Kick-off memo: gearmotor for the tray lifts

The national postal operator is tendering new tray lifts for its sorting centres. Each lift needs an inline AC servo gearmotor with a holding brake and position feedback. Bids are scored on price and on repair time, so this is a middle-priced product. We plan 3,000 a year.

**Ratings.** 400 W, 200 V three-phase, 3,000 rpm at the motor (6,000 top), reduced 5:1. Output 6.0 N m rated and 18.1 N m peak. The lifts' amplifiers give 2.6 A rated and 8.4 A peak, 24 V for the brake, and 5 V with a 3.6 V back-up battery for serial feedback.

**Shaft load.** A toothed belt pulls with up to 1,200 N at mid-shaft, and up to 1,100 N may act along the shaft. The lasting belt pull is 500 N for 20,000 h at 600 rpm, without regreasing.

**Positioning.** At most 6 arcmin of backlash at the output. Position must survive a power cut. With the power off, the unit must hold 6 N m at the output.

**Lift interface.** Pilot 52 h7, 5 high; four M5 threads, 10 deep, on a 62 mm circle. Shaft 16 h6 by 28, ending 36 mm from the flange face, with a 5 mm key and an M5 thread in its end.

**Spares.** Depots stock servomotors with the standard 80 mm face: pilot 70 h7, four 7 mm holes on a 90 mm circle, shaft 14 h6 by 30. A fitter must be able to change the motor on site without opening the gears.

**Room.** 250 mm long including the shaft, 90 wide, 110 high over the sockets; 4 kg at most.

**Surroundings.** 40 °C air, paper dust, wet wiping: IP54.

We are a drives maker with our own machine shop. We can't grind tooth flanks, and tools that need tens of thousands of pieces to pay back are out.

**Design reasoning**

**What the belt and the lift ask for**

At 95% efficiency the motor must give 1.27 N m rated (1.27 × 5 × 0.95 = 6.0 N m) and 3.82 N m peak (18.1 N m). The hard load is the belt: 1,200 N outside the last bearing, 14 mm from the shaft's end. Holding 6 N m with the power off takes 1.2 N m at the motor.

**Sharing the torque between three planets**

A coaxial layshaft gearbox is the simple alternative. With 20 mm between shafts and two equal steps, its output gear has a pitch radius of 13.8 mm, so one mesh carries 18.1 / 0.0138 = 1,310 N and pushes it into the bearings. A planetary stage splits the load: the sun's pitch radius is 6.21 mm, and each of three meshes carries 3.82 / 0.00621 / 3 = 205 N. The side forces cancel.

One stage is enough: sun 24, planets 36, ring 96, so 1 + 96/24 = 5. Module 0.5 puts the ring's teeth inside a 61 mm housing. The helix of 15 degrees over a 10 mm face gives an overlap of 10 × sin 15° / (π × 0.5) = 1.6, so the load passes gradually from tooth to tooth. Its price is thrust on the sun, 615 × tan 15° = 165 N at peak, which a 6804 bearing on the input hub takes.

**Backlash without ground flanks**

Sun and planets are 16MnCr5, hobbed and case-hardened. Their flanks stay as hobbed, so bore and shank are ground while the teeth themselves locate the gear. Each tooth is 0.009 mm thin. At the planets' orbit of 15.53 mm, 0.018 mm per mesh is 4.0 arcmin and the needles' 0.004 mm adds 0.9: 4.9 arcmin in all.

That leaves only 0.025 mm of radial room in a mesh. The spigots that centre the gears therefore have 0.01 mm of play, and the ring's teeth are cut in the same chucking as the output bearing's seat. The teeth are cut straight into the tempered 42CrMo4 housing, which saves a separate ring and its joint. Gears and needles are matched by size class.

**A carrier held on both sides**

Carrier and output shaft are one 42CrMo4 piece between two 6004 bearings, 31.5 mm apart. The belt acts 26 mm outside the front one, which sees 1,200 × 57.5 / 31.5 = 2,190 N. Its static rating is about 5.0 kN, a safety of 2.3. For 20,000 h at 600 rpm, or 720 million turns, its dynamic rating of 9.4 kN allows a lasting pull of 9,400 / 720^(1/3) × 31.5 / 57.5 = 570 N.

At the inner end of the keyway, taken as a 13 mm round, bending is 56 MPa (1,200 N × 10 mm) and torsion 42 MPa. Together that is 92 MPa, or 230 with a notch factor of 2.5, against a fatigue strength of about 400 for tempered 42CrMo4. Each planet runs on 19 loose needles round an 8 mm pin; a twentieth would not fit. Hardened washers between cage and bearings shut the pins in. A selected shim leaves 0.05 mm of end play.

**A motor that comes off on site**

Cutting the sun on the motor's shaft would be shortest, but then no stock motor fits. A keyed coupling would fit keyed shafts, yet 0.02 mm of play at a 7 mm radius is 10 arcmin at the motor and 2 at the output, which breaks the limit.

So the gearhead has its own input hub, with a slit neck, a slit bushing for the 14 mm shaft, and a clamp ring. The ring's M5 screw pulls about 9.8 kN at 9.8 N m and is of class 12.9: one of class 8.8 would yield at 640 × 14.2 = 9.1 kN. With friction of 0.1 the grip is 2π × 0.1 × 9,800 × 0.007 = 43 N m, say 40 after bending the slit parts, against 3.82. The sun's 9 mm shank is pressed into the hub and holds an estimated 12 N m at least.

The adapter carries the standard motor recess and has an 8 mm hole above the clamp screw, shut by a soft plug. Bare faces would let water in beside the motor's pilot, so a 72 × 1 mm O-ring lies round it in the adapter's face, squeezed by a quarter. The input hub's own seal keeps the grease in while the motor is off.

**Torque inside an 80 mm frame**

The rotor is 38 mm across and the stack 25.2 mm long. At rated torque the gap carries 67 N on 3,010 mm², or 22 kPa, which is reasonable for a closed motor without a fan. Twelve single-tooth coils face ten surface magnets. Coils wound round one tooth don't cross, so their end turns stand only 3.6 mm beyond the insulators' plates.

Heat leaves through the frame, into which the stack is shrunk with at least 0.09 mm. With frame and stack both 70 degrees warmer, the aluminium grows 0.06 mm away from the steel, so the fit stays tight, and an ear on each sheet keys the stack in any case.

**Brake and encoder at the tail**

A brake on the output would need about 500 N of spring force at the same 17 mm friction radius (6 / (2 × 0.35 × 0.017)). On the motor's shaft 135 N gives 1.6 N m. The bought brake is released by 24 V and sits in a recess of the rear shield.

Behind it, a glass disc on the shaft faces an absolute optical sensor. The amplifier's battery has its own line in the encoder lead and keeps the position through a power cut. I estimate the rear shield at about 100 °C at rated load in 40 °C air, so the encoder's electronics must be 125 °C grades. The sensor is one; the JST GH header and plug on its board are rated to 85 °C only, and a pair for 125 °C must replace them before release. Such heat also burns a hand: a hot-surface sign is glued on top of the frame, in front of the power socket, where the fitter reaches for the plugs. The installation sheet must tell the lift's builder to keep the motor out of reach but open to the air.

**What 3,000 a year pays for**

Dies and moulds pay; sintering and heading tools don't. The frame is sawn from its own 6063 extrusion, whose lobes hold the tie screws and whose corners clear the motor screws. The shields are die-cast A380, with draft and with stock on the turned faces. Cover and insulators are moulded in PBT-GF30, which asks for thin, even walls. The laminations are stamped.

The adapter starts as a square hollow extrusion in 6061. Input housing, hub, clamp ring and bushing are turned, with related seats in one chucking. Bearings, seals, needles, pins, brake, magnets and sockets are bought.

**Leads**

Nothing but two sockets reaches the outside. The flush power socket is put in from inside and bears on the frame's bore, so a pull can't draw it out. It feeds the ring-shaped connection board, the brake and an earth lug. The brake and earth leads lie a quarter turn round the brake, so the rear shield comes off before they are undone. The encoder has its own socket on top.

**Building it round the shaft**

The gearhead is built from the output end: bearing, carrier set, seal, then the input set with its measured shim, clamp parts and adapter. The case screws' holes pass outside the gear room's O-ring, so the adapter's joint to the input housing and the screws' heads take flange sealant. The stator goes into the heated frame.

The motor is built on its rotor shaft. Pressing on the front bearing may take an estimated 4.6 kN, more than its balls stand along the axis, so the nest holds the shaft and the ram bears on the inner ring. The same rule holds for the tail bearing and the encoder hub.

To change a motor, the fitter first blocks the lift, locks off its supply and lets the motor cool, then takes the belt off its pulley and pulls both plugs. With the brake released by 24 V from a service lead, the output is turned, by a fifth of a turn at most, until the clamp's screw shows under the access hole. Then the clamp is slackened and the four M6 screws are taken out.

**Verdicts and weak spots**

- Ratings: at 18.1 N m a tooth's root sees about 2.5 × 205 / (10 × 0.5) = 100 MPa, against a lasting strength of about 300 for these steels, and the clamp holds ten times the motor's peak. Torque within 2.6 and 8.4 A, 6,000 rpm on 200 V, and temperature at 400 W are to be tested.
- Shaft loads: 1,200 N and 1,100 N met, with a static safety of 2.3 even together, since 0.6 × 2,190 + 0.5 × 1,100 = 1,860 N stays below 2,190.
- Life: the output bearings allow 570 N against 500. The other bearings, teeth, seals and grease over 20,000 h are to be tested.
- Backlash: 4.9 arcmin as drawn against 6, but each 0.01 mm of end play in the sun's bearing adds 0.3 through the helix. That play has to be worked out, and the backlash tested on each gearhead, because hardening moves the unground flanks.
- Holding: 1.6 × 5 = 8 N m by the brake's rating, met.
- Position after a power cut: met while the amplifier's battery lasts, but the encoder's header and plug don't yet stand the heat at rated load.
- Lift interface: met, with pilot 52 h7 by 5, four M5 threads 10 deep on 62 mm, and shaft 16 h6 by 28, ending 36 mm from the face, with key and M5 thread. Motor interface: met, with pilot 70 h7, 7 mm holes on 90 mm and shaft 14 h6 by 30. Motor change without opening the gears: met, but the lift can't yet be blocked for it, and a depot motor at the small end of h7 can sit 0.025 mm off centre in the recess, so smooth running after a change is to be tested.
- Room: 223 long, 80 wide, 96 high against 250, 90 and 110, met. Mass: 3.4 kg estimated against 4, met.
- IP54: to be tested, with a depot motor too, since the adapter's O-ring seals on the motor's face. Price: not costed, which must be done before the bid. Repair time: not shown; a motor change has to be timed.

Two trade-offs and one open hazard remain. A lasting pull of 1,200 N would wear out the front bearing in about 2,000 h. The case screws' M3 threads leave only 1 mm of steel outside them in the ring housing, and 0.9 mm inside; whether these walls bear the screws' pull has to be worked out. And the brake leaves with the motor, so the lift must be blocked before a change. For this the lift needs, before release, a locking pin that carries its platform without the belt. That need is missed so far: the pin's size has to be worked out from the loaded weight, and the model doesn't have it.

design.py (build123d, millimetres) builds the pieces and their assembly, and ends with product, the parts list, where each made piece names the folder of its shop programs. Its other words: bodies: what moves as one, the first standing still; joins: how the copies of a body hold; joints: a tree, each at 0 in the pose drawn; couples: gears, screws, belts and cables; cables: drawn only; order: each copy with the way it comes from, and how far; show: about six seconds of the product at work; stands: false if it is held, hung or bolted down; mounted: what a wall, door or bench holds; planet: wheels on a carrier; carries: the load of its use; yearly: how many are made in a year; spec: the ratings, loads, sizes and flows of such a product; drives: what moves each axis; tools: tool points with their payload; tolerances: datums, sizes and fits that matter, by piece. Part 1 of 3:

FILE: design.py
"""Inline AC servo gearmotor: 400 W, 200 V, 3000 rpm, holding brake, helical planetary gearhead 5:1.

Every piece is built along its own z, which becomes the product's +x; its own y points up.
Stations (names that end in _AT) run along the axis from the motor's mounting face.
Turned outlines are rows of (diameter, z, edge): an edge above zero is a chamfer, one below zero a radius.
"""
import functools
import math

from build123d import *


# ---- Shop practice
BREAK = 0.3  # broken edges
LEAD = 0.5  # lead-in chamfers
SLIP = 0.03  # off a spigot's diameter
REGISTER = 0.01  # off a spigot that centres the gears, or the motor on them
SNUG = 0.01  # off a clamped diameter, and the grip of a bearing or a pin
PRESS = 0.025  # on the seat of a pressed hub
TIGHT = 0.02  # on the width of a key or a plug
SOFT_TIGHT = 0.08  # on a pressed seal
SHIELD_PLAY = 0.07  # off the spigots of the motor's shields
STOCK = 0.5  # on the machined faces of die castings
DRAFT = 1  # degrees, outside walls
CORE_DRAFT = 2  # degrees, cores
BOSS_DRAFT = 1.5  # degrees, tall bosses and pins
DRILL_POINT = 118
PITCH = {2: 0.4, 2.5: 0.45, 3: 0.5, 5: 0.8, 6: 1.0}  # ISO metric coarse
CLEARANCE = {2.5: 2.7, 3: 3.4, 5: 5.5, 6: 7.0}
CAP_HEAD = {2.5: (4.5, 2), 3: (5.5, 2.5), 5: (8.5, 4), 6: (10, 5)}  # ISO 4762: head diameter, key
CASE_SCREW = 3  # M3 holds shields, cover, brake and gearhead together

# ---- Bearings (clearance C3, of which their fits take half), seals and retaining rings: bore, outside, width
MOTOR_BEARING = (15, 35, 11)  # 6202
TAIL_BEARING = (12, 28, 8)  # 6001
INPUT_BEARING = (20, 32, 7)  # 6804
# The carrier's pair bears the greatest shaft loads, 1200 N across and 1100 N along, with a static safety of 2.3, and 570 N across for 20,000 h at 600 rpm
OUTPUT_BEARING = CARRIER_BEARING = (20, 42, 12)  # 6004
INPUT_SEAL = (22, 35, 5)  # DIN 3760
OUTPUT_SEAL = (20, 30, 5)  # DIN 3760
# groove diameter, groove width, ring thickness, diameters of the ring's free edge and of its lugs
MOTOR_BORE_RING = (37, 1.6, 1.5, 30.2, 26.2)  # DIN 472 35
MOTOR_SHAFT_RING = (14.3, 1.1, 1.0, 18.7, 21.5)  # DIN 471 15
INPUT_BORE_RING = (33.7, 1.3, 1.2, 27.1, 27.1)  # inverted ring JV 32 in the groove of DIN 472, whose lugs would rub on the inner ring
INPUT_HUB_RING = (19, 1.3, 1.2, 24.2, 27)  # DIN 471 20

# ---- Motor frame: a round shell with four lobes, each set off to one side for its screw
FRAME = 80
AXIS_HEIGHT = FRAME / 2
FRAME_LENGTH = 68
SHELL_D = 79.4
LOBE_WIDE, LOBE_NARROW = 25.5, 17  # ends of a flat, from its centre line
LEDGE_X, LEDGE_Y = 24, 34
LOBE_R = 0.6
TIE_X, TIE_Y = 21.2, 35.8  # screw in the wide side of each lobe
TIE_DEPTH = 9
TIE_NOTCH = 6.4
FRAME_CORE_D = 74  # as extruded
FRAME_BORE = 75
SLOT_AT = -52
SLOT_MOUTH, SLOT_THROAT, SLOT_STEP = (18, 5), (16, 4), 1.2
LOCK_SCREW, LOCK_X, LOCK_THREAD = 2, 14, 3  # two blind threads beside the slot take the power plug's screws
SIGN_AT, SIGN_D, SIGN_T = -30, 24, 0.3  # hot-surface sign, on the top flat in front of the slot

# ---- Front shield: 80 mm servo flange, pilot 70 h7, four holes on a 90 mm circle
FLANGE_T = 10
CORNER_CUT = 6
MOTOR_PCD, MOTOR_SCREW, MOTOR_SCREW_LENGTH = 90, 6, 20
PILOT_D, PILOT_H = 70, 3
FRONT_NOTCH_DEPTH = 5
FRONT_WEB, FRONT_HUB_D, FRONT_LIP_D, FRONT_ROOM_D, PILOT_INSIDE_D = 3.5, 42, 27, 71, 63
FRONT_SPIGOT_H, FRONT_LIP_T = 2.5, 1.5
FRONT_POCKET = (-22, 34.6, 6, 7)  # x, y, diameter, depth
RIB_T, FRONT_RIB_H = 3, 5.5
MOTOR_BEARING_AT = PILOT_H - FRONT_LIP_T - MOTOR_BEARING[2]

# ---- Stator: 12 slots, single-tooth coils
STATOR_D, STATOR_BORE, SLOTS = 76, 39, 12
SHEET, SHEETS = 0.35, 72
STACK = SHEET * SHEETS
STACK_FRONT_AT = -18
STACK_AT = STACK_FRONT_AT - STACK
TOOTH_W, YOKE_D, SHOE_Y, SLOT_OPENING, SLOT_R = 6, 68, 21.2, 2, 0.4
SHRINK = 0.09  # on the stator's diameter, and up to 0.02 off the frame's bore: the hot frame grows 0.06 away from it
EAR, EAR_ANGLE, EAR_PLAY = (4, 1.2), 250, 0.3  # wide, high: each sheet's ear lies in a groove of the frame, and keys the stack at any heat
PEG_PCD, PEG_HOLE, PEG_D, PEG_H, PEGS = 71.8, 2, 1.85, 2, 4
LINER_T = 0.25
INSULATOR_T, INSULATOR_D, INSULATOR_BORE = 2, 74, 39.4  # the liners run on through both insulators: 2 of creepage from copper to iron
LINER_LENGTH, WEDGE_W = STACK + 2 * INSULATOR_T, 4
GUARD_H, GUARD_T, GUARD_W, GUARD_Y = 5, 1.1, 7, 19.8
WALL_INSIDE_D, WALL_D, WALL_H = 68.4, 70.8, 6.6
REST_Y, REST_W, REST_H = 33, 2, 6  # a rest for the connection board behind each coil
COIL_INNER, COIL_OUTER = (21.7, 2), (32.2, 4.8)  # distance from the axis, depth of the winding there
END_TURN = 3.6
COIL_WIRE, COIL_PAD_PCD, COIL_PAD_HOLE = 0.6, 47, 0.8
BOARD_T = 1.6
STAR_BOARD_D, STAR_BOARD_BORE, STAR_BOARD_FLAT = 68, 41, 30
TERMINAL_PCD, TERMINAL_HOLE, TERMINAL_ANGLES = 64, 1.2, (180, 120, 60)  # U, V, W: each over the valley between two coils of its own phase
STAR_BOARD_AT = STACK_AT - REST_H

# ---- Rotor: 10 surface magnets under a band, air gap 0.5
ROTOR_D, POLES, BAND_T, MAGNET_ARC = 38, 10, 0.3, 30
CORE_D, CORE_BORE, CORE_RIB, CORE_HOLE, CORE_HOLE_PCD = 32, 17, (1.4, 0.6), 3, 24.5
MOTOR_SHAFT_D, MOTOR_SHAFT_END = 14, 30  # 14 h6, 30 from the mounting face
MOTOR_SHAFT_STEP_AT, COLLAR_D, WAIST_D, BRAKE_SEAT_D, ENCODER_SEAT_D = 3.5, 19, 16, 14, 8
TAIL_END_AT, TAIL_THREAD = -91, 7
BALANCE_T, CORE_TIGHT, MAGNET_LENGTH = 1.5, 0.05, 25

# ---- Rear shield
REAR_AT = -FLANGE_T - FRAME_LENGTH
REAR_LENGTH = 18
REAR_NOTCH_DEPTH = 7
REAR_SPIGOT_H, REAR_WEB, REAR_ROOM_D, REAR_FLOOR_D, REAR_HUB_D, REAR_LIP_D, REAR_LIP_T = 5, 3.5, 72.2, 67, 35, 22, 2
BRAKE_FACE = 3  # floor of the recess in the spigot that centres the brake
WAVE_GAP, WAVE_H, WAVE_T = 1.5, 1.8, 0.3  # the washer is 3 high when free, so it presses over the 0.4 by which the gap strays
TAIL_BEARING_AT = REAR_AT + BRAKE_FACE - LEAD - TAIL_BEARING[2]
COVER_PCD, BOSS_D, BOSS_THREAD = 65, 7.5, 7
POST_PCD, POST_D, POST_ANGLES, BOARD_SCREW, POST_THREAD = 45, 5.5, (30, 150, 270), 2.5, 6
DOWEL, DOWEL_DEPTH, DOWEL_PCD, DOWEL_ANGLES, DOWEL_PLAY = (2, 8), 5.5, 46, (180, 300), 0.1  # ISO 2338: they place the encoder's board
EARTH_PCD, EARTH_ANGLE, LUG_T, LOCK_WASHER = 63, 345, 0.6, (3.2, 6, 0.4)
SOCKET_AT, SOCKET_THREAD, SOCKET_PITCH, SOCKET_SHANK = -87, 10, 0.75, 6
SOCKET_FOOT, SOCKET_SQUARE, SOCKET_BARREL, SOCKET_NECK = (16, 3), (16, 4), (13, 5), (9, 4.5)  # across, high
SOCKET_SEAT = FRAME / 2 - 0.5

BRAKE_AT = REAR_AT + BRAKE_FACE
BRAKE_D, BRAKE_BORE, BRAKE_PCD, BRAKE_ANGLES = 56, 22, 49, (90, 210, 330)
BRAKE_BODY, BRAKE_PLATE, BRAKE_LINING, BRAKE_GAP, BRAKE_DISC_D = 12, 2.4, 3, 0.1, 43
BRAKE_LENGTH = BRAKE_BODY + 2 * BRAKE_PLATE + BRAKE_LINING + 2 * BRAKE_GAP
BRAKE_COIL, BRAKE_SPRING, BRAKE_POST_D, BRAKE_PLATE_BORE = (28, 42, 9), (4, 8), 4, 26  # the armature covers both poles: 200 N of pull against 135 N of springs
BRAKE_HUB, BRAKE_HUB_D, BRAKE_HUB_LENGTH, BRAKE_HUB_LEAD = 18, 21, 9, 1.5  # its corners pass inside the magnet's bore
BRAKE_KEY = (4, 4, 8, 2.5)  # DIN 6885 A: width, height, length, depth in the shaft
BRAKE_SHOULDER_AT = BRAKE_AT + BRAKE_LENGTH
BRAKE_KEY_AT = BRAKE_SHOULDER_AT - BRAKE_HUB_LENGTH / 2
BRAKE_HUB_AT = BRAKE_SHOULDER_AT - BRAKE_HUB_LENGTH

# ---- Encoder and cover
ENCODER_BOARD_AT = REAR_AT - REAR_LENGTH
ENCODER_BOARD_D, ENCODER_BOARD_FLAT, ENCODER_BOARD_BORE = 52, 21, 8
DISC_D, DISC_BORE, DISC_T, TRACK_R = 26, 12, 1, 10.7
DISC_PLAY = 0.2  # room to centre the disc by its track
SENSOR, SENSOR_GAP = (5, 0.9), 1.6
DISC_AT = ENCODER_BOARD_AT + SENSOR[1] + SENSOR_GAP
ENCODER_HUB_LENGTH, ENCODER_FLANGE, ENCODER_NECK_D = 8.5, (24, 2), 13
HEADER, HEADER_Y, PLUG, PLUG_PITCH = (12, 4.05, 4.25), 17, (10, 5.7, 3), 1.25  # JST GH, 7 poles: wide, deep, high
GASKET_T, GASKET_SET, COVER_STOP_D = 1.5, 1, 5.2  # closed-cell foam, squeezed by a third when the cover's four collars seat
COVER_AT = ENCODER_BOARD_AT - GASKET_SET
COVER_LENGTH, COVER_INSET = 14, 0.3
COVER_WALL, COVER_LUG, COVER_NOTCH, COVER_LOBE_R, COVER_CORE = 2, 3, 6.6, 6.1, (20.2, 34.7, 5.4)

# ---- Adapter
PLATE_T, ADAPTER_LENGTH, BARREL_D, BLEND_R = 14, 39, 63, 4
ACCESS_X, ACCESS_AT, ACCESS_D = 11.5, 8.5, 8
PLUG_DEPTH, PLUG_BARB = 6, 0.5
RECESS_DEPTH, ADAPTER_BORE, ADAPTER_CORE_D = 3.5, 48, 46
PILOT_O_RING, PILOT_O_GROOVE = (72, 1), (72.1, 74.9, 0.75)  # groove: inside, outside, depth; it lies between the recess and the pockets of the motor's face
CASE_PCD, CASE_ANGLES, CASE_COUNTERBORE, CASE_SCREW_LENGTH, CASE_THREAD = 56, range(30, 360, 60), 6, 40, 10

# ---- Input housing, hub and clamp
INPUT_FLANGE_T = 6
INPUT_REAR_AT, INPUT_STUB_D, INPUT_SPIGOT, INPUT_LIP = 16, 40, 9, (30, 1.5)
INPUT_BEARING_AT = INPUT_REAR_AT + INPUT_LIP[1]
INPUT_SEAL_AT, INPUT_RELIEF_D, INPUT_MOUTH_D, INPUT_NOSE = 26.7, 38, 46, 5
O_RING, O_GROOVE = (49.5, 1), (49.6, 1.3)
SHIM, END_PLAY = (37, 41.8, 0.5), 0.05  # each gearhead is measured, and takes the shim that leaves it this play
HUB_AT, HUB_LENGTH, HUB_BORE, HUB_DEPTH, BUSHING_LENGTH = 4, 40, 16, 27, 26.5
HUB_NECK_D, HUB_NOSE_D, HUB_NOSE_LENGTH, SLIT = 18, 14, 10.5, 1.6
SEAL_RAMP = (19.6, 2.1)  # DIN 3760 lead-in of 30 degrees for the input seal: small diameter, length
CLAMP_D, CLAMP_W, CLAMP_SCREW, CLAMP_SCREW_LENGTH, CLAMP_SCREW_X = 37, 11, 5, 20, 12  # at 9.8 N m on the screw it holds 40 N m
CLAMP_SEAT, CLAMP_COUNTERBORE = 9.2, 9  # the head's seat over the slit, and its diameter
CLAMP_FLAT = 16.8  # from the axis: it balances the clamp within 2 g mm
CLAMP_PIN, CLAMP_PIN_TIP, CLAMP_PIN_PLAY = (2.5, 8), 7.3, 0.2  # ISO 8752: it keeps the slack ring and the bushing on the hub, with their slits in line

# ---- Gears: ratio 1 + 96 / 24
MODULE, PRESSURE_ANGLE, HELIX = 0.5, 20, 15
SUN_TEETH, PLANET_TEETH, RING_TEETH = 24, 36, 96
RATIO = 1 + RING_TEETH / SUN_TEETH
# Off every tooth, and round the needles: 4.9 arcmin at the output, and 0.025 of radial room in each mesh. Gears and needles are matched by size class
THINNING, NEEDLE_PLAY = 0.009, 0.004
FACE, GEARS_AT = 10, 51
ORBIT = MODULE * (SUN_TEETH + PLANET_TEETH) / 2 / math.cos(math.radians(HELIX))
PLANET_ANGLES = (90, 210, 330)
PIN_D, PIN_LENGTH, NEEDLE_D, NEEDLE_LENGTH, NEEDLES = 8, 18, 1.5, 9.8, 19
PLANET_BORE = PIN_D + SNUG + 2 * NEEDLE_D + NEEDLE_PLAY
THRUST_WASHER = (8.1, 14, 0.5)  # DIN 988
SUN_SHANK, SUN_NECK_D = (9, 12), 11
SUN_PRESS = 0.035  # on the sun's shank, whose grip in the hub carries the motor's torque

# ---- Ring housing: pilot 52 h7, four M5 on a 62 mm circle
RING_AT = ADAPTER_LENGTH + INPUT_FLANGE_T
RING_D, RING_LENGTH = 61, 17
OUTPUT_FLANGE_D, OUTPUT_FLANGE_T, FLANGE_CHAMFER = 70, 14, 1
OUTPUT_PILOT, NOSE, NOSE_R = (52, 5), (46, 2.5), 1.5
OUTPUT_PCD, OUTPUT_SCREW, OUTPUT_THREAD = 62, 5, 10
RING_BORE = 51.2
OUTPUT_FACE_AT = RING_AT + RING_LENGTH + OUTPUT_FLANGE_T
NOSE_AT = OUTPUT_FACE_AT + OUTPUT_PILOT[1] + NOSE[1]
OUTPUT_SEAL_AT = NOSE_AT - BREAK - OUTPUT_SEAL[2]
OUTPUT_BEARING_AT = 66

# ---- Carrier and output shaft: 16 x 28, DIN 6885 key, M5 in the end
SHAFT_D, SHAFT_LENGTH, SHAFT_END_AT = 16, 28, OUTPUT_FACE_AT + 36
SHAFT_SCREW, SHAFT_THREAD = 5, 12.5
OUTPUT_KEY, OUTPUT_KEY_AT = (5, 5, 22, 3), SHAFT_END_AT - 13
CARRIER_AT, CAGE_D, CARRIER_BORE = 34.5, 44, 15
PIN_RETAINER = (20.1, 28, 0.5)  # DIN 988, between the cage and each bearing: they shut the planet pins in
CAGE_REAR_AT, CAGE_FRONT_AT = CARRIER_AT + CARRIER_BEARING[2] + PIN_RETAINER[2], OUTPUT_BEARING_AT - PIN_RETAINER[2]
WINDOW_W, WINDOW_R, WINDOW_FLOOR, PLANET_PLAY = 24, 3.5, 3.5, 0.2  # the windows' floors meet inside the bore
WINDOW_H = FACE + 2 * THRUST_WASHER[2] + PLANET_PLAY
GEARS_MID_AT = GEARS_AT + FACE / 2
PIN_AT = (CAGE_REAR_AT + CAGE_FRONT_AT - PIN_LENGTH) / 2
REAM = 0.2  # left by the drill for the reamer

UP = (Align.CENTER, Align.CENTER, Align.MIN)
DOWN = (Align.CENTER, Align.CENTER, Align.MAX)
QUARTERS = (0, 90, 180, 270)


def polar(diameter, angle):
    return diameter / 2 * math.cos(math.radians(angle)), diameter / 2 * math.sin(math.radians(angle))


def four(x, y):
    """A place and its three copies about the axis."""
    return [(x, y), (-y, x), (-x, -y), (y, -x)]


def turns(angles, z=0):
    return [Pos(0, 0, z) * Rot(0, 0, a) for a in angles]


def journal(bearing):
    """The shaft under a bearing, k5."""
    return bearing[0] + SNUG


def housing_bore(bearing):
    """The bore that holds a bearing fast: the middle of M6."""
    return bearing[1] - SNUG


def lean(height, angle=CORE_DRAFT):
    """What draft adds to a diameter over that height."""
    return 2 * height * math.tan(math.radians(angle))


def half_section(rows):
    """The sketch of a turned outline, in the XZ plane."""
    with BuildSketch() as section:
        Polygon(*[(row[0] / 2, row[1]) for row in rows], align=None)
        for d, z, edge in (row for row in rows if len(row) == 3):
            corner = section.vertices().sort_by_distance((d / 2, z, 0))[0]
            if edge > 0:
                chamfer(corner, edge)
            else:
                fillet(corner, -edge)
    return Plane.XZ * section.sketch


def band(inside, outside, z, width):
    """The section of a plain ring or a groove."""
    return half_section([(inside, z), (outside, z), (outside, z + width), (inside, z + width)])


def drill_depth(size, depth):
    """How deep the tap drill's full diameter goes under a blind thread."""
    return depth + 2 * PITCH[size]


def point_length(diameter):
    return diameter / 2 / math.tan(math.radians(DRILL_POINT / 2))


@functools.cache
def tapped(size, depth):
    """A blind tapped hole, from z = 0 downward."""
    core, floor = size - PITCH[size], -drill_depth(size, depth)
    with BuildPart() as hole:
        revolve(half_section([(0, 0), (size, 0), (size, -depth), (core, -depth), (core, floor), (0, floor - point_length(core))]), Axis.Z)
    return hole.part


def reamed(diameter, depth):
    """A blind reamed hole with a broken edge, from z = 0 downward."""
    core, floor = diameter - REAM, -depth - 1
    with BuildPart() as hole:
        revolve(half_section([(0, 0), (diameter + 2 * BREAK, 0), (diameter, -BREAK), (diameter, -depth), (core, -depth), (core, floor), (0, floor - point_length(core))]), Axis.Z)
    return hole.part


def pitch_radius(teeth):
    return MODULE * teeth / 2 / math.cos(math.radians(HELIX))


def helix_lead(teeth):
    return math.pi * MODULE * teeth / math.sin(math.radians(HELIX))


def tooth_half_angle(teeth, radius, thinning):
    """Half the angle that an involute tooth takes up at that radius."""
    pressure = math.atan(math.tan(math.radians(PRESSURE_ANGLE)) / math.cos(math.radians(HELIX)))
    pitch = pitch_radius(teeth)
    here = math.acos(min(1, pitch * math.cos(pressure) / radius))
    return math.degrees(math.pi / 2 / teeth - thinning / 2 / pitch + math.tan(pressure) - pressure - math.tan(here) + here)


def helical_teeth(teeth, hand, start, length, addendum=1, dedendum=1.25, thinning=THINNING):
    """A toothed cylinder with a tooth on +x at z = start; hand is 1 for a right-handed helix."""
    pitch = pitch_radius(teeth)
    root, tip = pitch - dedendum * MODULE, pitch + addendum * MODULE
    flank = [(2 * r, tooth_half_angle(teeth, r, thinning)) for r in (root, pitch - 0.3 * MODULE, tip)]
    with BuildSketch() as section:
        with BuildLine():
            for k in range(teeth):
                middle, step = 360 * k / teeth, 360 / teeth
                rising = [polar(d, middle - half) for d, half in flank]
                falling = [polar(d, middle + half) for d, half in reversed(flank)]
                ThreePointArc(*rising)
                Line(rising[-1], falling[0])
                ThreePointArc(*falling)
                Line(falling[-1], polar(flank[0][0], middle + step - flank[0][1]))
        make_face()
    return Pos(0, 0, start) * Solid.extrude_linear_with_rotation(section.face(), (0, 0, 0), (0, 0, length), hand * 360 * length / helix_lead(teeth))


def lobed_outline(inset=0.0):
    """The motor's cross-section."""
    wide, top, narrow = LOBE_WIDE - inset, FRAME / 2 - inset, -LOBE_NARROW + inset
    ledge_x, ledge_y = -LEDGE_X + inset, LEDGE_Y - inset
    with BuildSketch() as outline:
        Circle(SHELL_D / 2 - inset)
        with Locations(*turns(QUARTERS)):
            Polygon((wide, 0), (wide, top), (narrow, top), (narrow, ledge_y), (ledge_x, ledge_y), (ledge_x, 0), align=None)
        fillet(outline.vertices(), LOBE_R)
    return outline.sketch


def flange_outline():
    with BuildSketch() as outline:
        Rectangle(FRAME, FRAME)
        chamfer(outline.vertices(), CORNER_CUT)
    return outline.sketch


def notch_outline(x, y, width):
    """A round-ended notch that opens toward +y."""
    with BuildSketch() as outline:
        SlotCenterPoint((x, y + 6), (x, y), width)
    return outline.sketch


def corner_notch_outline():
    """Room for a screw's head in the corner of a lobe."""
    with BuildSketch() as outline:
        with Locations((TIE_X - TIE_NOTCH / 2, TIE_Y - TIE_NOTCH / 2)):
            RectangleRounded(2 * TIE_NOTCH, 2 * TIE_NOTCH, TIE_NOTCH / 2, align=Align.MIN)
    return outline.sketch


def keyway(key, shaft, z):
    """The floor of a DIN 6885 A keyway on the +y side of a shaft."""
    with BuildSketch(Plane(origin=(0, shaft / 2 - key[3], z), x_dir=(0, 0, 1), z_dir=(0, 1, 0))) as floor:
        SlotOverall(key[2], key[0])
    return floor.sketch


# ======================================================================== motor: housing

FRAME_SHOULDER = STACK_AT - REAR_AT
FRAME_INSIDE = [(FRAME_BORE, 0, LEAD), (FRAME_BORE, FRAME_SHOULDER), (STATOR_D, FRAME_SHOULDER), (STATOR_D, FRAME_LENGTH, LEAD)]


def eared_circle(diameter, play=0.0):
    """A circle with the stator's ear, or with the groove for it."""
    width, reach = EAR[0] + play, STATOR_D / 2 + EAR[1] + play
    with BuildSketch() as outline:
        Circle(diameter / 2)
        with PolarLocations(reach / 2, 1, EAR_ANGLE):
            RectangleRounded(reach, width, SLOT_R)
    return outline.sketch


def make_motor_frame():
    with BuildPart() as frame:
        with BuildSketch():
            add(lobed_outline())
            add(eared_circle(FRAME_CORE_D, EAR_PLAY), mode=Mode.SUBTRACT)
        extrude(amount=FRAME_LENGTH)
        revolve(half_section([(0, 0), (FRAME_BORE + 2 * LEAD, 0), (FRAME_BORE, LEAD), *FRAME_INSIDE[1:3], (STATOR_D, FRAME_LENGTH - LEAD),
                              (STATOR_D + 2 * LEAD, FRAME_LENGTH), (0, FRAME_LENGTH)]), Axis.Z, mode=Mode.SUBTRACT)
        for x, y in four(TIE_X, TIE_Y):
            with Locations(Pos(x, y, FRAME_LENGTH), Pos(x, y, 0) * Rot(180, 0, 0)):
                add(tapped(CASE_SCREW, TIE_DEPTH), mode=Mode.SUBTRACT)
        top = Plane(origin=(0, FRAME / 2, SLOT_AT - REAR_AT), x_dir=(1, 0, 0), z_dir=(0, 1, 0))
        for slot, depth in ((SLOT_MOUTH, SLOT_STEP), (SLOT_THROAT, 5)):
            with BuildSketch(top):
                SlotOverall(*slot)
            extrude(amount=-depth, mode=Mode.SUBTRACT)
        with Locations(top), GridLocations(2 * LOCK_X, 1, 2, 1):
            add(tapped(LOCK_SCREW, LOCK_THREAD), mode=Mode.SUBTRACT)
    return frame.part


FRONT_END = -FLANGE_T - FRONT_SPIGOT_H
FRONT_SEAT = PILOT_H - FRONT_LIP_T
FRONT_PARTING = -FLANGE_T - STOCK
FRONT_PILOT_CUT = [(FRAME * 1.5, 0), (PILOT_D - REGISTER, 0), (PILOT_D - REGISTER, PILOT_H - LEAD), (PILOT_D - REGISTER - 2 * LEAD, PILOT_H)]
FRONT_SPIGOT_CUT = [(STATOR_D - SHIELD_PLAY - 2 * LEAD, FRONT_END), (STATOR_D - SHIELD_PLAY, FRONT_END + LEAD), (STATOR_D - SHIELD_PLAY, -FLANGE_T), (FRAME * 1.5, -FLANGE_T)]
FRONT_BORE = housing_bore(MOTOR_BEARING)
FRONT_BORE_CUT = [(FRONT_BORE + 2 * BREAK, FRONT_END), (FRONT_BORE, FRONT_END + BREAK), (FRONT_BORE, FRONT_SEAT), (FRONT_LIP_D - 1, FRONT_SEAT)]
FRONT_GROOVE_Z = MOTOR_BEARING_AT - MOTOR_BORE_RING[1]


@functools.cache
def front_shield_casting():
    room, seat = -FRONT_WEB - FRONT_END, MOTOR_BEARING[1] - STOCK * 1.2
    pilot, spigot = PILOT_D + 2 * STOCK, STATOR_D + 2 * STOCK
    with BuildPart() as casting:
        extrude(Pos(0, 0, FRONT_PARTING) * flange_outline(), FLANGE_T + 2 * STOCK, taper=DRAFT)
        Cylinder(spigot / 2 + STOCK, 4 * FLANGE_T, mode=Mode.SUBTRACT)
        revolve(half_section([
            (FRONT_LIP_D, FRONT_SEAT - STOCK), (FRONT_LIP_D + lean(PILOT_H), PILOT_H), (FRONT_HUB_D - lean(PILOT_H), PILOT_H, -0.5), (FRONT_HUB_D, 0, -1),
            (PILOT_INSIDE_D, 0, -1), (PILOT_INSIDE_D + lean(PILOT_H), PILOT_H, -0.5), (pilot - lean(PILOT_H), PILOT_H), (pilot, STOCK),
            (spigot + 2, STOCK), (spigot + 2, FRONT_PARTING), (spigot, FRONT_PARTING), (spigot - lean(FRONT_SPIGOT_H), FRONT_END),
            (FRONT_ROOM_D + lean(room), FRONT_END), (FRONT_ROOM_D, -FRONT_WEB, -1.5), (FRONT_HUB_D + lean(room), -FRONT_WEB, -1.5), (FRONT_HUB_D, FRONT_END, -0.5),
            (seat, FRONT_END), (seat - lean(FRONT_SEAT - FRONT_END), FRONT_SEAT - STOCK)]), Axis.Z)
        with BuildSketch(Plane.XY.offset(-FRONT_WEB + STOCK)):
            with PolarLocations((FRONT_HUB_D + FRONT_ROOM_D) / 4, 4, 45):
                Rectangle((FRONT_ROOM_D - FRONT_HUB_D) / 2 + RIB_T, RIB_T)
        extrude(amount=-FRONT_RIB_H - STOCK, taper=CORE_DRAFT)
        with BuildSketch(Plane.XY.offset(FRONT_PARTING)):
            with PolarLocations(MOTOR_PCD / 2, 4, 45):
                Circle(CLEARANCE[MOTOR_SCREW] / 2)
        extrude(amount=FLANGE_T + 2, taper=-CORE_DRAFT, mode=Mode.SUBTRACT)
        with BuildSketch(Plane.XY.offset(-FRONT_POCKET[3])):
            with Locations(*four(*FRONT_POCKET[:2])):
                Circle(FRONT_POCKET[2] / 2)
        extrude(amount=FRONT_POCKET[3] + 1, taper=-CORE_DRAFT, mode=Mode.SUBTRACT)
        for turn in turns(QUARTERS, -FRONT_NOTCH_DEPTH):
            extrude(turn * notch_outline(TIE_X, TIE_Y, TIE_NOTCH), FRONT_NOTCH_DEPTH + 1, dir=(0, 0, 1), taper=-CORE_DRAFT, mode=Mode.SUBTRACT)
    return casting.part


def make_front_shield():
    with BuildPart() as shield:
        add(front_shield_casting())
        revolve(half_section([*FRONT_PILOT_CUT, (FRAME * 1.5, PILOT_H)]), Axis.Z, mode=Mode.SUBTRACT)
        revolve(half_section([*FRONT_SPIGOT_CUT, (FRAME * 1.5, FRONT_END)]), Axis.Z, mode=Mode.SUBTRACT)
        revolve(half_section([*FRONT_BORE_CUT, (FRONT_LIP_D - 1, FRONT_END)]), Axis.Z, mode=Mode.SUBTRACT)
        revolve(band(FRONT_LIP_D, MOTOR_BORE_RING[0], FRONT_GROOVE_Z, MOTOR_BORE_RING[1]), Axis.Z, mode=Mode.SUBTRACT)
        with Locations(*four(TIE_X, TIE_Y)):
            Hole(CLEARANCE[CASE_SCREW] / 2)
    return shield.part


REAR_FLOOR = BRAKE_FACE - REAR_WEB
REAR_SEAT = TAIL_BEARING_AT - WAVE_GAP - REAR_AT
REAR_SPIGOT_CUT = [(FRAME * 1.25, 0), (FRAME_BORE - SHIELD_PLAY, 0), (FRAME_BORE - SHIELD_PLAY, REAR_SPIGOT_H - LEAD), (FRAME_BORE - SHIELD_PLAY - 2 * LEAD, REAR_SPIGOT_H)]
REAR_BORE = TAIL_BEARING[1] + SNUG  # H7: the tail bearing slides on its spring
REAR_BORE_CUT = [(REAR_LIP_D - 1, REAR_SEAT), (REAR_BORE, REAR_SEAT), (REAR_BORE, BRAKE_FACE - LEAD), (REAR_BORE + 2 * LEAD, BRAKE_FACE)]
REAR_RECESS_CUT = [(BRAKE_D, BRAKE_FACE), (BRAKE_D, REAR_SPIGOT_H - BREAK), (BRAKE_D + 2 * BREAK, REAR_SPIGOT_H)]
COVER_HOLES = [polar(COVER_PCD, 45 + a) for a in QUARTERS]
POST_HOLES = [polar(POST_PCD, a) for a in POST_ANGLES]
DOWEL_HOLES = [polar(DOWEL_PCD, a) for a in DOWEL_ANGLES]
BRAKE_HOLES = [polar(BRAKE_PCD, a) for a in BRAKE_ANGLES]
EARTH_HOLE = polar(EARTH_PCD, EARTH_ANGLE)


@functools.cache
def rear_shield_casting():
    end, top, hub_end = -REAR_LENGTH - STOCK, REAR_SPIGOT_H + STOCK, REAR_SEAT - REAR_LIP_T
    depth, seat, spigot = REAR_FLOOR - end, TAIL_BEARING[1] - STOCK * 1.2, FRAME_BORE + 2 * STOCK
    recess, face = BRAKE_D - STOCK * 1.2, BRAKE_FACE + STOCK
    with BuildPart() as casting:
        extrude(Pos(0, 0, STOCK) * lobed_outline(), STOCK - end, dir=(0, 0, -1), taper=DRAFT)
        with Locations((0, 0, STOCK)):
            Cone(spigot / 2, (spigot - lean(REAR_SPIGOT_H)) / 2, REAR_SPIGOT_H, align=UP)
        revolve(half_section([
            (0, top), (recess, top), (recess - lean(top - face), face), (seat, face),
            (seat - lean(face - REAR_SEAT), REAR_SEAT + STOCK), (REAR_LIP_D, REAR_SEAT + STOCK), (REAR_LIP_D + lean(REAR_LIP_T), hub_end),
            (REAR_HUB_D, hub_end, -1), (REAR_HUB_D + lean(REAR_FLOOR - hub_end), REAR_FLOOR, -1.5), (REAR_FLOOR_D, REAR_FLOOR, -2), (REAR_ROOM_D, -REAR_WEB, -2),
            (REAR_ROOM_D + lean(depth, BOSS_DRAFT), end), (0, end)]), Axis.Z, mode=Mode.SUBTRACT)
        with BuildSketch(Plane.XY.offset(end)):
            with Locations(*COVER_HOLES):
                Circle(BOSS_D / 2)
            with Locations(*POST_HOLES, *DOWEL_HOLES):
                Circle(POST_D / 2)
        extrude(amount=depth, taper=-BOSS_DRAFT)
        with BuildSketch(Plane.XY.offset(end)):
            with PolarLocations(COVER_PCD / 2, 4, 45):
                Rectangle((REAR_ROOM_D - COVER_PCD) / 2 + 1, BOSS_D - 2, align=(Align.MIN, Align.CENTER))
        extrude(amount=depth, taper=-BOSS_DRAFT)
        for turn in turns(QUARTERS, REAR_NOTCH_DEPTH - REAR_LENGTH):
            extrude(turn * corner_notch_outline(), REAR_NOTCH_DEPTH + 1, dir=(0, 0, -1), taper=-CORE_DRAFT, mode=Mode.SUBTRACT)
        with BuildSketch(Plane.XY.offset(REAR_NOTCH_DEPTH - REAR_LENGTH)):
            with Locations(*four(TIE_X, TIE_Y)):
                Circle(CASE_SCREW / 2)
        extrude(amount=REAR_LENGTH - REAR_NOTCH_DEPTH + STOCK, taper=BOSS_DRAFT, mode=Mode.SUBTRACT)
    return casting.part


def make_rear_shield():
    with BuildPart() as shield:
        add(rear_shield_casting())
        split(bisect_by=Plane.XY.offset(-REAR_LENGTH), keep=Keep.TOP)
        revolve(half_section([*REAR_SPIGOT_CUT, *reversed(REAR_BORE_CUT + REAR_RECESS_CUT), (REAR_LIP_D - 1, 2 * REAR_SPIGOT_H), (FRAME * 1.25, 2 * REAR_SPIGOT_H)]), Axis.Z, mode=Mode.SUBTRACT)
        with Locations(*four(TIE_X, TIE_Y), *BRAKE_HOLES):
            Hole(CLEARANCE[CASE_SCREW] / 2)
        with Locations(EARTH_HOLE):
            Hole(CASE_SCREW / 2)
        with Locations(*[Pos(x, y, -REAR_LENGTH) * Rot(180, 0, 0) for x, y in COVER_HOLES]):
            add(tapped(CASE_SCREW, BOSS_THREAD), mode=Mode.SUBTRACT)
        with Locations(*[Pos(x, y, -REAR_LENGTH) * Rot(180, 0, 0) for x, y in POST_HOLES]):
            add(tapped(BOARD_SCREW, POST_THREAD), mode=Mode.SUBTRACT)
        with Locations(*[Pos(x, y, -REAR_LENGTH) * Rot(180, 0, 0) for x, y in DOWEL_HOLES]):
            add(reamed(DOWEL[0], DOWEL_DEPTH), mode=Mode.SUBTRACT)
        with Locations(Pos(0, SOCKET_SEAT, SOCKET_AT - REAR_AT) * Rot(-90, 0, 0)):
            Cylinder((SOCKET_FOOT[0] + 0.5) / 2, 1, align=UP, mode=Mode.SUBTRACT)
            Cylinder(SOCKET_THREAD / 2, SOCKET_SHANK, align=DOWN, mode=Mode.SUBTRACT)
    return shield.part


def cover_room():
    """The hollow of the cover at its rim: it keeps a wall round each screw notch."""
    top, narrow = FRAME / 2 - COVER_INSET - COVER_WALL, LOBE_NARROW - COVER_INSET - COVER_WALL
    with BuildSketch() as room:
        Circle(SHELL_D / 2 - COVER_INSET - COVER_WALL)
        with Locations(*turns(QUARTERS)):
            Polygon((-narrow, 0), (TIE_X, 0), (TIE_X, top), (-narrow, top), align=None)
        with PolarLocations(COVER_PCD / 2 + 6, 4, 45):
            SlotCenterToCenter(12, COVER_NOTCH + 2 * COVER_WALL, mode=Mode.SUBTRACT)
        with Locations(*four(TIE_X, TIE_Y)):
            Circle(COVER_LOBE_R, mode=Mode.SUBTRACT)
        fillet(room.vertices(), COVER_WALL / 2)
    return room.sketch


def make_encoder_cover():
    with BuildPart() as cover:
        extrude(lobed_outline(COVER_INSET), COVER_LENGTH, dir=(0, 0, -1), taper=DRAFT)
        with BuildPart(mode=Mode.SUBTRACT) as hollow:
            extrude(cover_room(), COVER_LENGTH - COVER_WALL, dir=(0, 0, -1), taper=DRAFT)
            with BuildSketch():
                with Locations(*four(*COVER_CORE[:2])):
                    Circle(COVER_CORE[2] / 2)
            extrude(amount=COVER_WALL - COVER_LENGTH, taper=DRAFT)
            fillet(hollow.edges().group_by(Axis.Z)[0], COVER_WALL / 4)
        for turn in turns([45 + a for a in QUARTERS], -COVER_LUG):
            extrude(turn * notch_outline(0, COVER_PCD / 2, COVER_NOTCH), COVER_LENGTH, dir=(0, 0, -1), taper=-DRAFT, mode=Mode.SUBTRACT)
        with Locations(*COVER_HOLES):
            Cone(COVER_STOP_D / 2, (COVER_STOP_D - lean(GASKET_SET)) / 2, GASKET_SET, align=UP)
            Hole(CLEARANCE[CASE_SCREW] / 2)
    return cover.part


def gasket_outline():
    with BuildSketch() as outline:
        add(lobed_outline(COVER_INSET))
        add(cover_room(), mode=Mode.SUBTRACT)
        with Locations(*COVER_HOLES):
            Circle(COVER_STOP_D / 2, mode=Mode.SUBTRACT)
    return outline.sketch


def make_cover_gasket():
    with BuildPart() as gasket:
        extrude(gasket_outline(), GASKET_T)
    return gasket.part


def make_hot_surface_sign():
    with BuildPart() as sign:
        with BuildSketch() as outline:
            Polygon(*[polar(SIGN_D, a) for a in (90, 210, 330)], align=None)
            fillet(outline.vertices(), 1)
        extrude(amount=SIGN_T)
    return sign.part


# ======================================================================== motor: stator

TOOTH_ANGLES = [360 * (k + 0.5) / SLOTS for k in range(SLOTS)]
PEG_HOLES = [polar(PEG_PCD, 360 * (k + 0.5) / PEGS) for k in range(PEGS)]
COIL_PADS = [polar(COIL_PAD_PCD, a + side * 90 / SLOTS) for a in TOOTH_ANGLES for side in (-1, 1)]


def slot_outline(inset=0.0):
    """The winding room between the tooth on +y and the next one."""
    half = 180 / SLOTS
    with BuildSketch() as slot:
        Circle(YOKE_D / 2 - inset)
        with Locations(Rot(0, 0, half)):
            Polygon((0, 0), polar(2 * YOKE_D, 90 - half), polar(2 * YOKE_D, 90 + half), align=None, mode=Mode.INTERSECT)
        with Locations(*turns((0, 2 * half))):
            Rectangle(TOOTH_W + 2 * inset, 2 * YOKE_D, mode=Mode.SUBTRACT)
        with Locations(Rot(0, 0, half)):
            Rectangle(YOKE_D, 2 * (SHOE_Y + inset), mode=Mode.SUBTRACT)
        fillet(slot.vertices(), SLOT_R + LINER_T - inset)
    return slot.sketch


def slot_opening():
    with BuildSketch() as opening:
        with Locations(Rot(0, 0, 180 / SLOTS) * Pos(0, STATOR_BORE / 2 + 1)):
            Rectangle(SLOT_OPENING, 4)
    return opening.sketch


def make_stator_lamination():
    with BuildPart() as lamination:
        with BuildSketch():
            add(eared_circle(STATOR_D + SHRINK))
            Circle(STATOR_BORE / 2, mode=Mode.SUBTRACT)
            with Locations(*turns(TOOTH_ANGLES)):
                add(slot_outline(), mode=Mode.SUBTRACT)
                add(slot_opening(), mode=Mode.SUBTRACT)
            with Locations(*PEG_HOLES):
                Circle(PEG_HOLE / 2, mode=Mode.SUBTRACT)
        extrude(amount=SHEET)
    return lamination.part


def make_slot_liner():
    with BuildPart() as liner:
        with BuildSketch():
            add(slot_outline())
            add(slot_outline(LINER_T), mode=Mode.SUBTRACT)
            add(slot_opening(), mode=Mode.SUBTRACT)
        extrude(amount=LINER_LENGTH)
    return liner.part


def make_slot_wedge():
    """A strip of the liners' paper, folded to a T: its head shuts the slot, and its stem parts the two coils."""
    with BuildPart() as wedge:
        with BuildSketch():
            with Locations(Rot(0, 0, 180 / SLOTS) * Pos(0, SHOE_Y + LINER_T)):
                Rectangle(WEDGE_W, LINER_T, align=(Align.CENTER, Align.MIN))
                Rectangle(2 * LINER_T, YOKE_D / 2 - SHOE_Y - 2 * LINER_T - SLIP, align=(Align.CENTER, Align.MIN))
        extrude(amount=LINER_LENGTH)
    return wedge.part


def make_insulator():
    """It repeats the stator's slots, so that it backs the ends of the liners."""
    with BuildPart() as insulator:
        revolve(half_section([
            (INSULATOR_BORE, 0), (INSULATOR_D, 0), (INSULATOR_D - lean(INSULATOR_T), INSULATOR_T), (WALL_D, INSULATOR_T), (WALL_D - lean(WALL_H - INSULATOR_T, DRAFT), WALL_H),
            (WALL_INSIDE_D + lean(WALL_H - INSULATOR_T, DRAFT), WALL_H), (WALL_INSIDE_D, INSULATOR_T), (INSULATOR_BORE, INSULATOR_T)]), Axis.Z)
        with BuildSketch():
            with Locations(*turns(TOOTH_ANGLES)):
                add(slot_outline())
                add(slot_opening())
        extrude(amount=INSULATOR_T, mode=Mode.SUBTRACT)
        for y, depth, width, height in ((GUARD_Y, GUARD_T, GUARD_W, GUARD_H), (REST_Y, (WALL_INSIDE_D + WALL_D) / 4 - REST_Y, REST_W, REST_H)):
            with BuildSketch(Plane.XY.offset(INSULATOR_T)):
                with PolarLocations(y, SLOTS, TOOTH_ANGLES[0]):
                    Rectangle(depth, width, align=(Align.MIN, Align.CENTER))
            extrude(amount=height - INSULATOR_T, taper=DRAFT)
        with Locations(*PEG_HOLES):
            Cone((PEG_D - lean(PEG_H)) / 2, PEG_D / 2, PEG_H, align=DOWN)
    return insulator.part


def make_coil():
    former, window = TOOTH_W + 2 * LINER_T, LINER_LENGTH
    with BuildPart() as coil:
        for y, depth in (COIL_INNER, COIL_OUTER):
            with BuildSketch(Plane.XZ.offset(-y)):
                RectangleRounded(former + 2 * depth, window + 2 * min(depth, END_TURN), min(depth, END_TURN))
        loft()
        Box(former, FRAME, window, mode=Mode.SUBTRACT)
        with Locations(*[(*polar(COIL_PAD_PCD, 90 + side * 90 / SLOTS), -window / 2 - 1) for side in (-1, 1)]):
            Cylinder(COIL_WIRE / 2, REST_H - INSULATOR_T + BOARD_T, align=DOWN)
    return coil.part


def make_connection_board():
    """Its top faces the rear, so its x runs against the motor's."""
    with BuildPart() as board:
        with BuildSketch():
            Circle(STAR_BOARD_D / 2)
            Circle(STAR_BOARD_BORE / 2, mode=Mode.SUBTRACT)
            with Locations((0, STAR_BOARD_FLAT)):  # room for the power socket
                Rectangle(FRAME, FRAME, align=(Align.CENTER, Align.MIN), mode=Mode.SUBTRACT)
        extrude(amount=BOARD_T)
        with Locations(*COIL_PADS):
            Hole(COIL_PAD_HOLE / 2)
        with Locations(*[polar(TERMINAL_PCD, 180 - a) for a in TERMINAL_ANGLES]):
            Hole(TERMINAL_HOLE / 2)
    return board.part


# ======================================================================== motor: rotor

POLE_ANGLES = [360 * k / POLES for k in range(POLES)]
CORE_HOLES = [polar(CORE_HOLE_PCD, a) for a in POLE_ANGLES[::2]]
MOTOR_GROOVE_AT = MOTOR_BEARING_AT + MOTOR_BEARING[2]
TAIL_SHOULDER_AT = TAIL_BEARING_AT + TAIL_BEARING[2]
ROTOR_SHAFT = [
    (0, TAIL_END_AT), (ENCODER_SEAT_D + PRESS, TAIL_END_AT, LEAD), (ENCODER_SEAT_D + PRESS, TAIL_BEARING_AT - LEAD),
    (journal(TAIL_BEARING), TAIL_BEARING_AT - LEAD, LEAD), (journal(TAIL_BEARING), TAIL_SHOULDER_AT),
    (BRAKE_SEAT_D + PRESS, TAIL_SHOULDER_AT, BREAK), (BRAKE_SEAT_D + PRESS, BRAKE_SHOULDER_AT),
    (WAIST_D, BRAKE_SHOULDER_AT, BREAK), (WAIST_D, STACK_AT - BALANCE_T - LEAD),
    (CORE_BORE + CORE_TIGHT, STACK_AT - BALANCE_T - LEAD, BREAK), (CORE_BORE + CORE_TIGHT, STACK_FRONT_AT + BALANCE_T),
    (COLLAR_D, STACK_FRONT_AT + BALANCE_T, BREAK), (COLLAR_D, MOTOR_BEARING_AT, BREAK),
    (journal(MOTOR_BEARING), MOTOR_BEARING_AT), (journal(MOTOR_BEARING), MOTOR_SHAFT_STEP_AT, BREAK),
    (MOTOR_SHAFT_D - SNUG, MOTOR_SHAFT_STEP_AT), (MOTOR_SHAFT_D - SNUG, MOTOR_SHAFT_END, LEAD), (0, MOTOR_SHAFT_END)]


def make_rotor_shaft():
    with BuildPart() as shaft:
        revolve(half_section(ROTOR_SHAFT), Axis.Z)
        revolve(band(MOTOR_SHAFT_RING[0], COLLAR_D, MOTOR_GROOVE_AT, MOTOR_SHAFT_RING[1]), Axis.Z, mode=Mode.SUBTRACT)
        extrude(keyway(BRAKE_KEY, BRAKE_SEAT_D, BRAKE_KEY_AT), BRAKE_KEY[1], mode=Mode.SUBTRACT)
        with Locations(Pos(0, 0, TAIL_END_AT) * Rot(180, 0, 0)):
            add(tapped(CASE_SCREW, TAIL_THREAD), mode=Mode.SUBTRACT)
    return shaft.part


def make_rotor_lamination():
    with BuildPart() as lamination:
        with BuildSketch():
            Circle(CORE_D / 2)
            with PolarLocations(CORE_D / 2, POLES, 180 / POLES):  # ribs that space the magnets
                RectangleRounded(2 * CORE_RIB[1], CORE_RIB[0], 0.3)
            Circle(CORE_BORE / 2, mode=Mode.SUBTRACT)
            with Locations(*CORE_HOLES):
                Circle(CORE_HOLE / 2, mode=Mode.SUBTRACT)
        extrude(amount=SHEET)
    return lamination.part


def make_magnet():
    with BuildPart() as magnet:
        revolve(Rot(0, 0, -MAGNET_ARC / 2) * band(CORE_D + 0.06, ROTOR_D - 2 * BAND_T, 0, MAGNET_LENGTH), Axis.Z, MAGNET_ARC)
    return magnet.part


def make_magnet_band():
    with BuildPart() as sleeve:
        revolve(band(ROTOR_D - 2 * BAND_T, ROTOR_D, 0, STACK), Axis.Z)
    return sleeve.part


BALANCE_OUTSIDE = [(ROTOR_D - 2 * BAND_T, 0), (ROTOR_D - 2 * BAND_T, BALANCE_T, BREAK)]
BALANCE_INSIDE = [(CORE_BORE, BALANCE_T, BREAK), (CORE_BORE, 0)]


def make_balance_ring():
    with BuildPart() as ring:
        revolve(half_section(BALANCE_OUTSIDE + BALANCE_INSIDE), Axis.Z)
    return ring.part


def make_wave_spring():
    outside, inside = TAIL_BEARING[1] - BREAK, REAR_LIP_D + BREAK
    rise = WAVE_H - WAVE_T
    with BuildPart() as spring:
        with BuildSketch(Plane.XZ):
            with BuildLine():
                ThreePointArc((-outside / 2, 0), (0, rise), (outside / 2, 0))
                Line((outside / 2, 0), (outside / 2, WAVE_T))
                ThreePointArc((outside / 2, WAVE_T), (0, WAVE_H), (-outside / 2, WAVE_T))
                Line((-outside / 2, WAVE_T), (-outside / 2, 0))
            make_face()
        extrude(amount=outside, both=True)
        revolve(band(inside, outside - 0.1, -1, WAVE_H + 2), Axis.Z, mode=Mode.INTERSECT)
    return spring.part


# ======================================================================== motor: brake

BRAKE_SPRINGS = [polar(BRAKE_PCD - 1, a + 60) for a in BRAKE_ANGLES]
BRAKE_POSTS = [polar(BRAKE_PCD + 1, a + 30) for a in BRAKE_ANGLES]
BRAKE_THREAD = 7


def make_brake_magnet():
    with BuildPart() as body:
        revolve(half_section([(BRAKE_BORE, 0), (BRAKE_D - SLIP, 0, BREAK), (BRAKE_D - SLIP, BRAKE_BODY), (BRAKE_BORE, BRAKE_BODY)]), Axis.Z)
        revolve(band(*BRAKE_COIL[:2], BRAKE_BODY - BRAKE_COIL[2], BRAKE_COIL[2]), Axis.Z, mode=Mode.SUBTRACT)
        with Locations(*[(x, y, BRAKE_BODY) for x, y in BRAKE_SPRINGS]):
            Cylinder(BRAKE_SPRING[0] / 2 + 0.1, BRAKE_SPRING[1], align=DOWN, mode=Mode.SUBTRACT)
        with Locations(*[Pos(x, y, 0) * Rot(180, 0, 0) for x, y in BRAKE_HOLES]):
            add(tapped(CASE_SCREW, BRAKE_THREAD), mode=Mode.SUBTRACT)
    return body.part


def make_brake_coil():
    with BuildPart() as coil:
        revolve(band(*BRAKE_COIL[:2], 0, BRAKE_COIL[2] - LEAD), Axis.Z)
    return coil.part


def make_brake_spring():
    with BuildPart() as spring:
        revolve(band(BRAKE_SPRING[0] - 1.4, BRAKE_SPRING[0], 0, BRAKE_SPRING[1]), Axis.Z)
    return spring.part


def make_brake_armature():
    with BuildPart() as armature:
        revolve(band(BRAKE_BORE, BRAKE_D, 0, BRAKE_PLATE), Axis.Z)
        with Locations(*BRAKE_POSTS):
            Hole(BRAKE_POST_D / 2 + 0.05)
    return armature.part


def make_brake_plate():
    """The cover plate on its three posts."""
    posts = BRAKE_LENGTH - BRAKE_BODY - BRAKE_PLATE
    with BuildPart() as plate:
        revolve(band(BRAKE_PLATE_BORE, BRAKE_D, posts, BRAKE_PLATE), Axis.Z)
        with Locations(*BRAKE_POSTS):
            Cylinder(BRAKE_POST_D / 2, posts, align=UP)
    return plate.part


def brake_square(play=0.0):
    with BuildSketch() as square:
        Rectangle(BRAKE_HUB + play, BRAKE_HUB + play, rotation=45)
        Circle((BRAKE_HUB_D + play) / 2, mode=Mode.INTERSECT)
    return square.sketch


def make_brake_disc():
    with BuildPart() as disc:
        Cylinder(BRAKE_DISC_D / 2, BRAKE_LINING, align=UP)
        extrude(brake_square(0.05), BRAKE_LINING, mode=Mode.SUBTRACT)
    return disc.part

def make_brake_hub():
    with BuildPart() as hub:
        revolve(half_section([(BRAKE_SEAT_D, 0), (BRAKE_HUB_D, 0, BRAKE_HUB_LEAD), (BRAKE_HUB_D, BRAKE_HUB_LENGTH), (BRAKE_SEAT_D, BRAKE_HUB_LENGTH, BREAK)]), Axis.Z)
        Box(BRAKE_HUB, BRAKE_HUB, BRAKE_HUB_LENGTH, rotation=(0, 0, 45), align=UP, mode=Mode.INTERSECT)
        Box(BRAKE_KEY[0] + SLIP, BRAKE_SEAT_D / 2 + BRAKE_KEY[1] - BRAKE_KEY[3] + BREAK, BRAKE_HUB_LENGTH, align=(Align.CENTER, Align.MIN, Align.MIN), mode=Mode.SUBTRACT)
    return hub.part


# ======================================================================== motor: encoder and sockets

ENCODER_WEB = TAIL_END_AT - DISC_AT
ENCODER_HUB_OUTSIDE = [(DISC_BORE - DISC_PLAY, 0, BREAK), (DISC_BORE - DISC_PLAY, DISC_T), (ENCODER_FLANGE[0], DISC_T, BREAK), (ENCODER_FLANGE[0], DISC_T + ENCODER_FLANGE[1], BREAK),
                       (ENCODER_NECK_D, DISC_T + ENCODER_FLANGE[1], -0.5), (ENCODER_NECK_D, ENCODER_HUB_LENGTH, BREAK)]
ENCODER_HUB_INSIDE = [(ENCODER_SEAT_D, ENCODER_HUB_LENGTH, BREAK), (ENCODER_SEAT_D, ENCODER_WEB), (CLEARANCE[CASE_SCREW], ENCODER_WEB), (CLEARANCE[CASE_SCREW], 0)]


def make_encoder_hub():
    with BuildPart() as hub:
        revolve(half_section(ENCODER_HUB_OUTSIDE + ENCODER_HUB_INSIDE), Axis.Z)
    return hub.part


def make_encoder_disc():
    with BuildPart() as disc:
        revolve(band(DISC_BORE, DISC_D, 0, DISC_T), Axis.Z)
    return disc.part


BOARD_DOWEL_HOLES = [(-x, y) for x, y in DOWEL_HOLES]


def make_encoder_board():
    """Its top faces the rear, so its x runs against the motor's."""
    with BuildPart() as board:
        with BuildSketch():
            Circle(ENCODER_BOARD_D / 2)
            with Locations((0, ENCODER_BOARD_FLAT)):
                Rectangle(FRAME, FRAME, align=(Align.CENTER, Align.MIN), mode=Mode.SUBTRACT)
        extrude(amount=BOARD_T)
        Hole(ENCODER_BOARD_BORE / 2)
        with Locations(*POST_HOLES):
            Hole(CLEARANCE[BOARD_SCREW] / 2)
        with Locations(*BOARD_DOWEL_HOLES):
            Hole((DOWEL[0] + DOWEL_PLAY) / 2)
    return board.part


def make_encoder_sensor():
    with BuildPart() as sensor:
        Box(SENSOR[0], SENSOR[0], SENSOR[1], align=UP)
    return sensor.part


def make_encoder_header():
    with BuildPart() as header:
        Box(*HEADER, align=UP)
        with Locations((0, 1 - HEADER[1] / 2, HEADER[2] / 2)):
            Box(*PLUG, align=(Align.CENTER, Align.MIN, Align.CENTER), mode=Mode.SUBTRACT)
    return header.part


def make_encoder_plug():
    with BuildPart() as plug:
        Box(PLUG[0] + TIGHT, *PLUG[1:], align=(Align.CENTER, Align.MIN, Align.CENTER))
    return plug.part


def make_encoder_socket():
    foot, square, barrel = SOCKET_FOOT[1], SOCKET_SQUARE[1], SOCKET_BARREL[1]
    top = foot + square + barrel + SOCKET_NECK[1]
    with BuildPart() as socket:
        revolve(half_section([
            (0, -SOCKET_SHANK), (SOCKET_THREAD, -SOCKET_SHANK, LEAD), (SOCKET_THREAD, 0), (SOCKET_FOOT[0] - 0.2, 0), (SOCKET_FOOT[0] - 0.2, foot + 1),
            (SOCKET_BARREL[0], foot + 1), (SOCKET_BARREL[0], foot + square + barrel, 1), (SOCKET_NECK[0], foot + square + barrel), (SOCKET_NECK[0], top, LEAD),
            (SOCKET_NECK[0] - 2.5, top), (SOCKET_NECK[0] - 2.5, top - 6), (0, top - 6)]), Axis.Z)
        with BuildSketch(Plane.XY.offset(foot)):
            RectangleRounded(SOCKET_SQUARE[0], SOCKET_SQUARE[0], 1)
        extrude(amount=square)
        with BuildSketch(Plane.XY.offset(top - 6)):
            with PolarLocations(2, 7):
                Circle(0.3)
            with Locations((-3.1, 0)):  # key
                Rectangle(1, 1)
        extrude(amount=4.5)
    return socket.part


SOCKET_POLES, SOCKET_POLE_PITCH, EARTH_POLE = 6, 2.5, 3  # U, V, W, earth, brake +, brake
SOCKET_CELL, SOCKET_PIN, EARTH_FIRST = (2, 4.3), (1, 3.1), 0.8  # diameter, depth or length: each pin stands in a cell of its own, and earth makes first
SOCKET_BODY, SOCKET_REACH, SOCKET_TAILS = (20, 9.5, 7), 8, 5.1  # wide, long, deep; its back from the slot's middle; its leads under the frame's face
BRAKE_PLUG, BRAKE_PLUG_DEPTH = (4.5, 2.6, 6), 4  # wide, high, long
POLE_X = [(k - (SOCKET_POLES - 1) / 2) * SOCKET_POLE_PITCH for k in range(SOCKET_POLES)]
BRAKE_PLUG_X = (POLE_X[-2] + POLE_X[-1]) / 2


def brake_plug_outline(tight=0.0):
    """One cut corner keys it."""
    with BuildSketch() as outline:
        Rectangle(BRAKE_PLUG[0] + tight, BRAKE_PLUG[1])
        chamfer(outline.vertices().sort_by_distance((*BRAKE_PLUG[:2], 0))[0], 0.8)
    return outline.sketch


def make_power_socket():
    """Its nose fills the slot's throat from inside, and its body bears on the frame's bore, so that no pull can draw it out; its y points to the rear."""
    floor = -SLOT_STEP - SOCKET_CELL[1]
    with BuildPart() as socket:
        with Locations((0, SOCKET_REACH, 0)):
            Box(*SOCKET_BODY, align=(Align.CENTER, Align.MAX, Align.MAX))
        with Locations((0, 0, -FRAME / 2)):
            Cylinder(FRAME_BORE / 2, FRAME, rotation=(90, 0, 0), mode=Mode.INTERSECT)
        with BuildSketch(Plane.XY.offset(-SLOT_STEP)):
            SlotOverall(SLOT_THROAT[0] - 0.1, SLOT_THROAT[1] - 0.1)
            with Locations((SOCKET_POLE_PITCH, SLOT_THROAT[1] / 2)):  # key
                Rectangle(0.8, 1.6, mode=Mode.SUBTRACT)
        extrude(amount=-(FRAME - FRAME_BORE) / 2)
        for pole, x in enumerate(POLE_X):
            with Locations((x, 0, floor)):
                Cylinder(SOCKET_CELL[0] / 2, SOCKET_CELL[1], align=UP, mode=Mode.SUBTRACT)
                Cylinder(SOCKET_PIN[0] / 2, SOCKET_PIN[1] + EARTH_FIRST * (pole == EARTH_POLE), align=UP)
        with BuildSketch(Plane(origin=(BRAKE_PLUG_X, SOCKET_REACH, -SOCKET_TAILS), x_dir=(1, 0, 0), z_dir=(0, -1, 0))):
            add(brake_plug_outline())
        extrude(amount=BRAKE_PLUG_DEPTH, mode=Mode.SUBTRACT)
    return socket.part
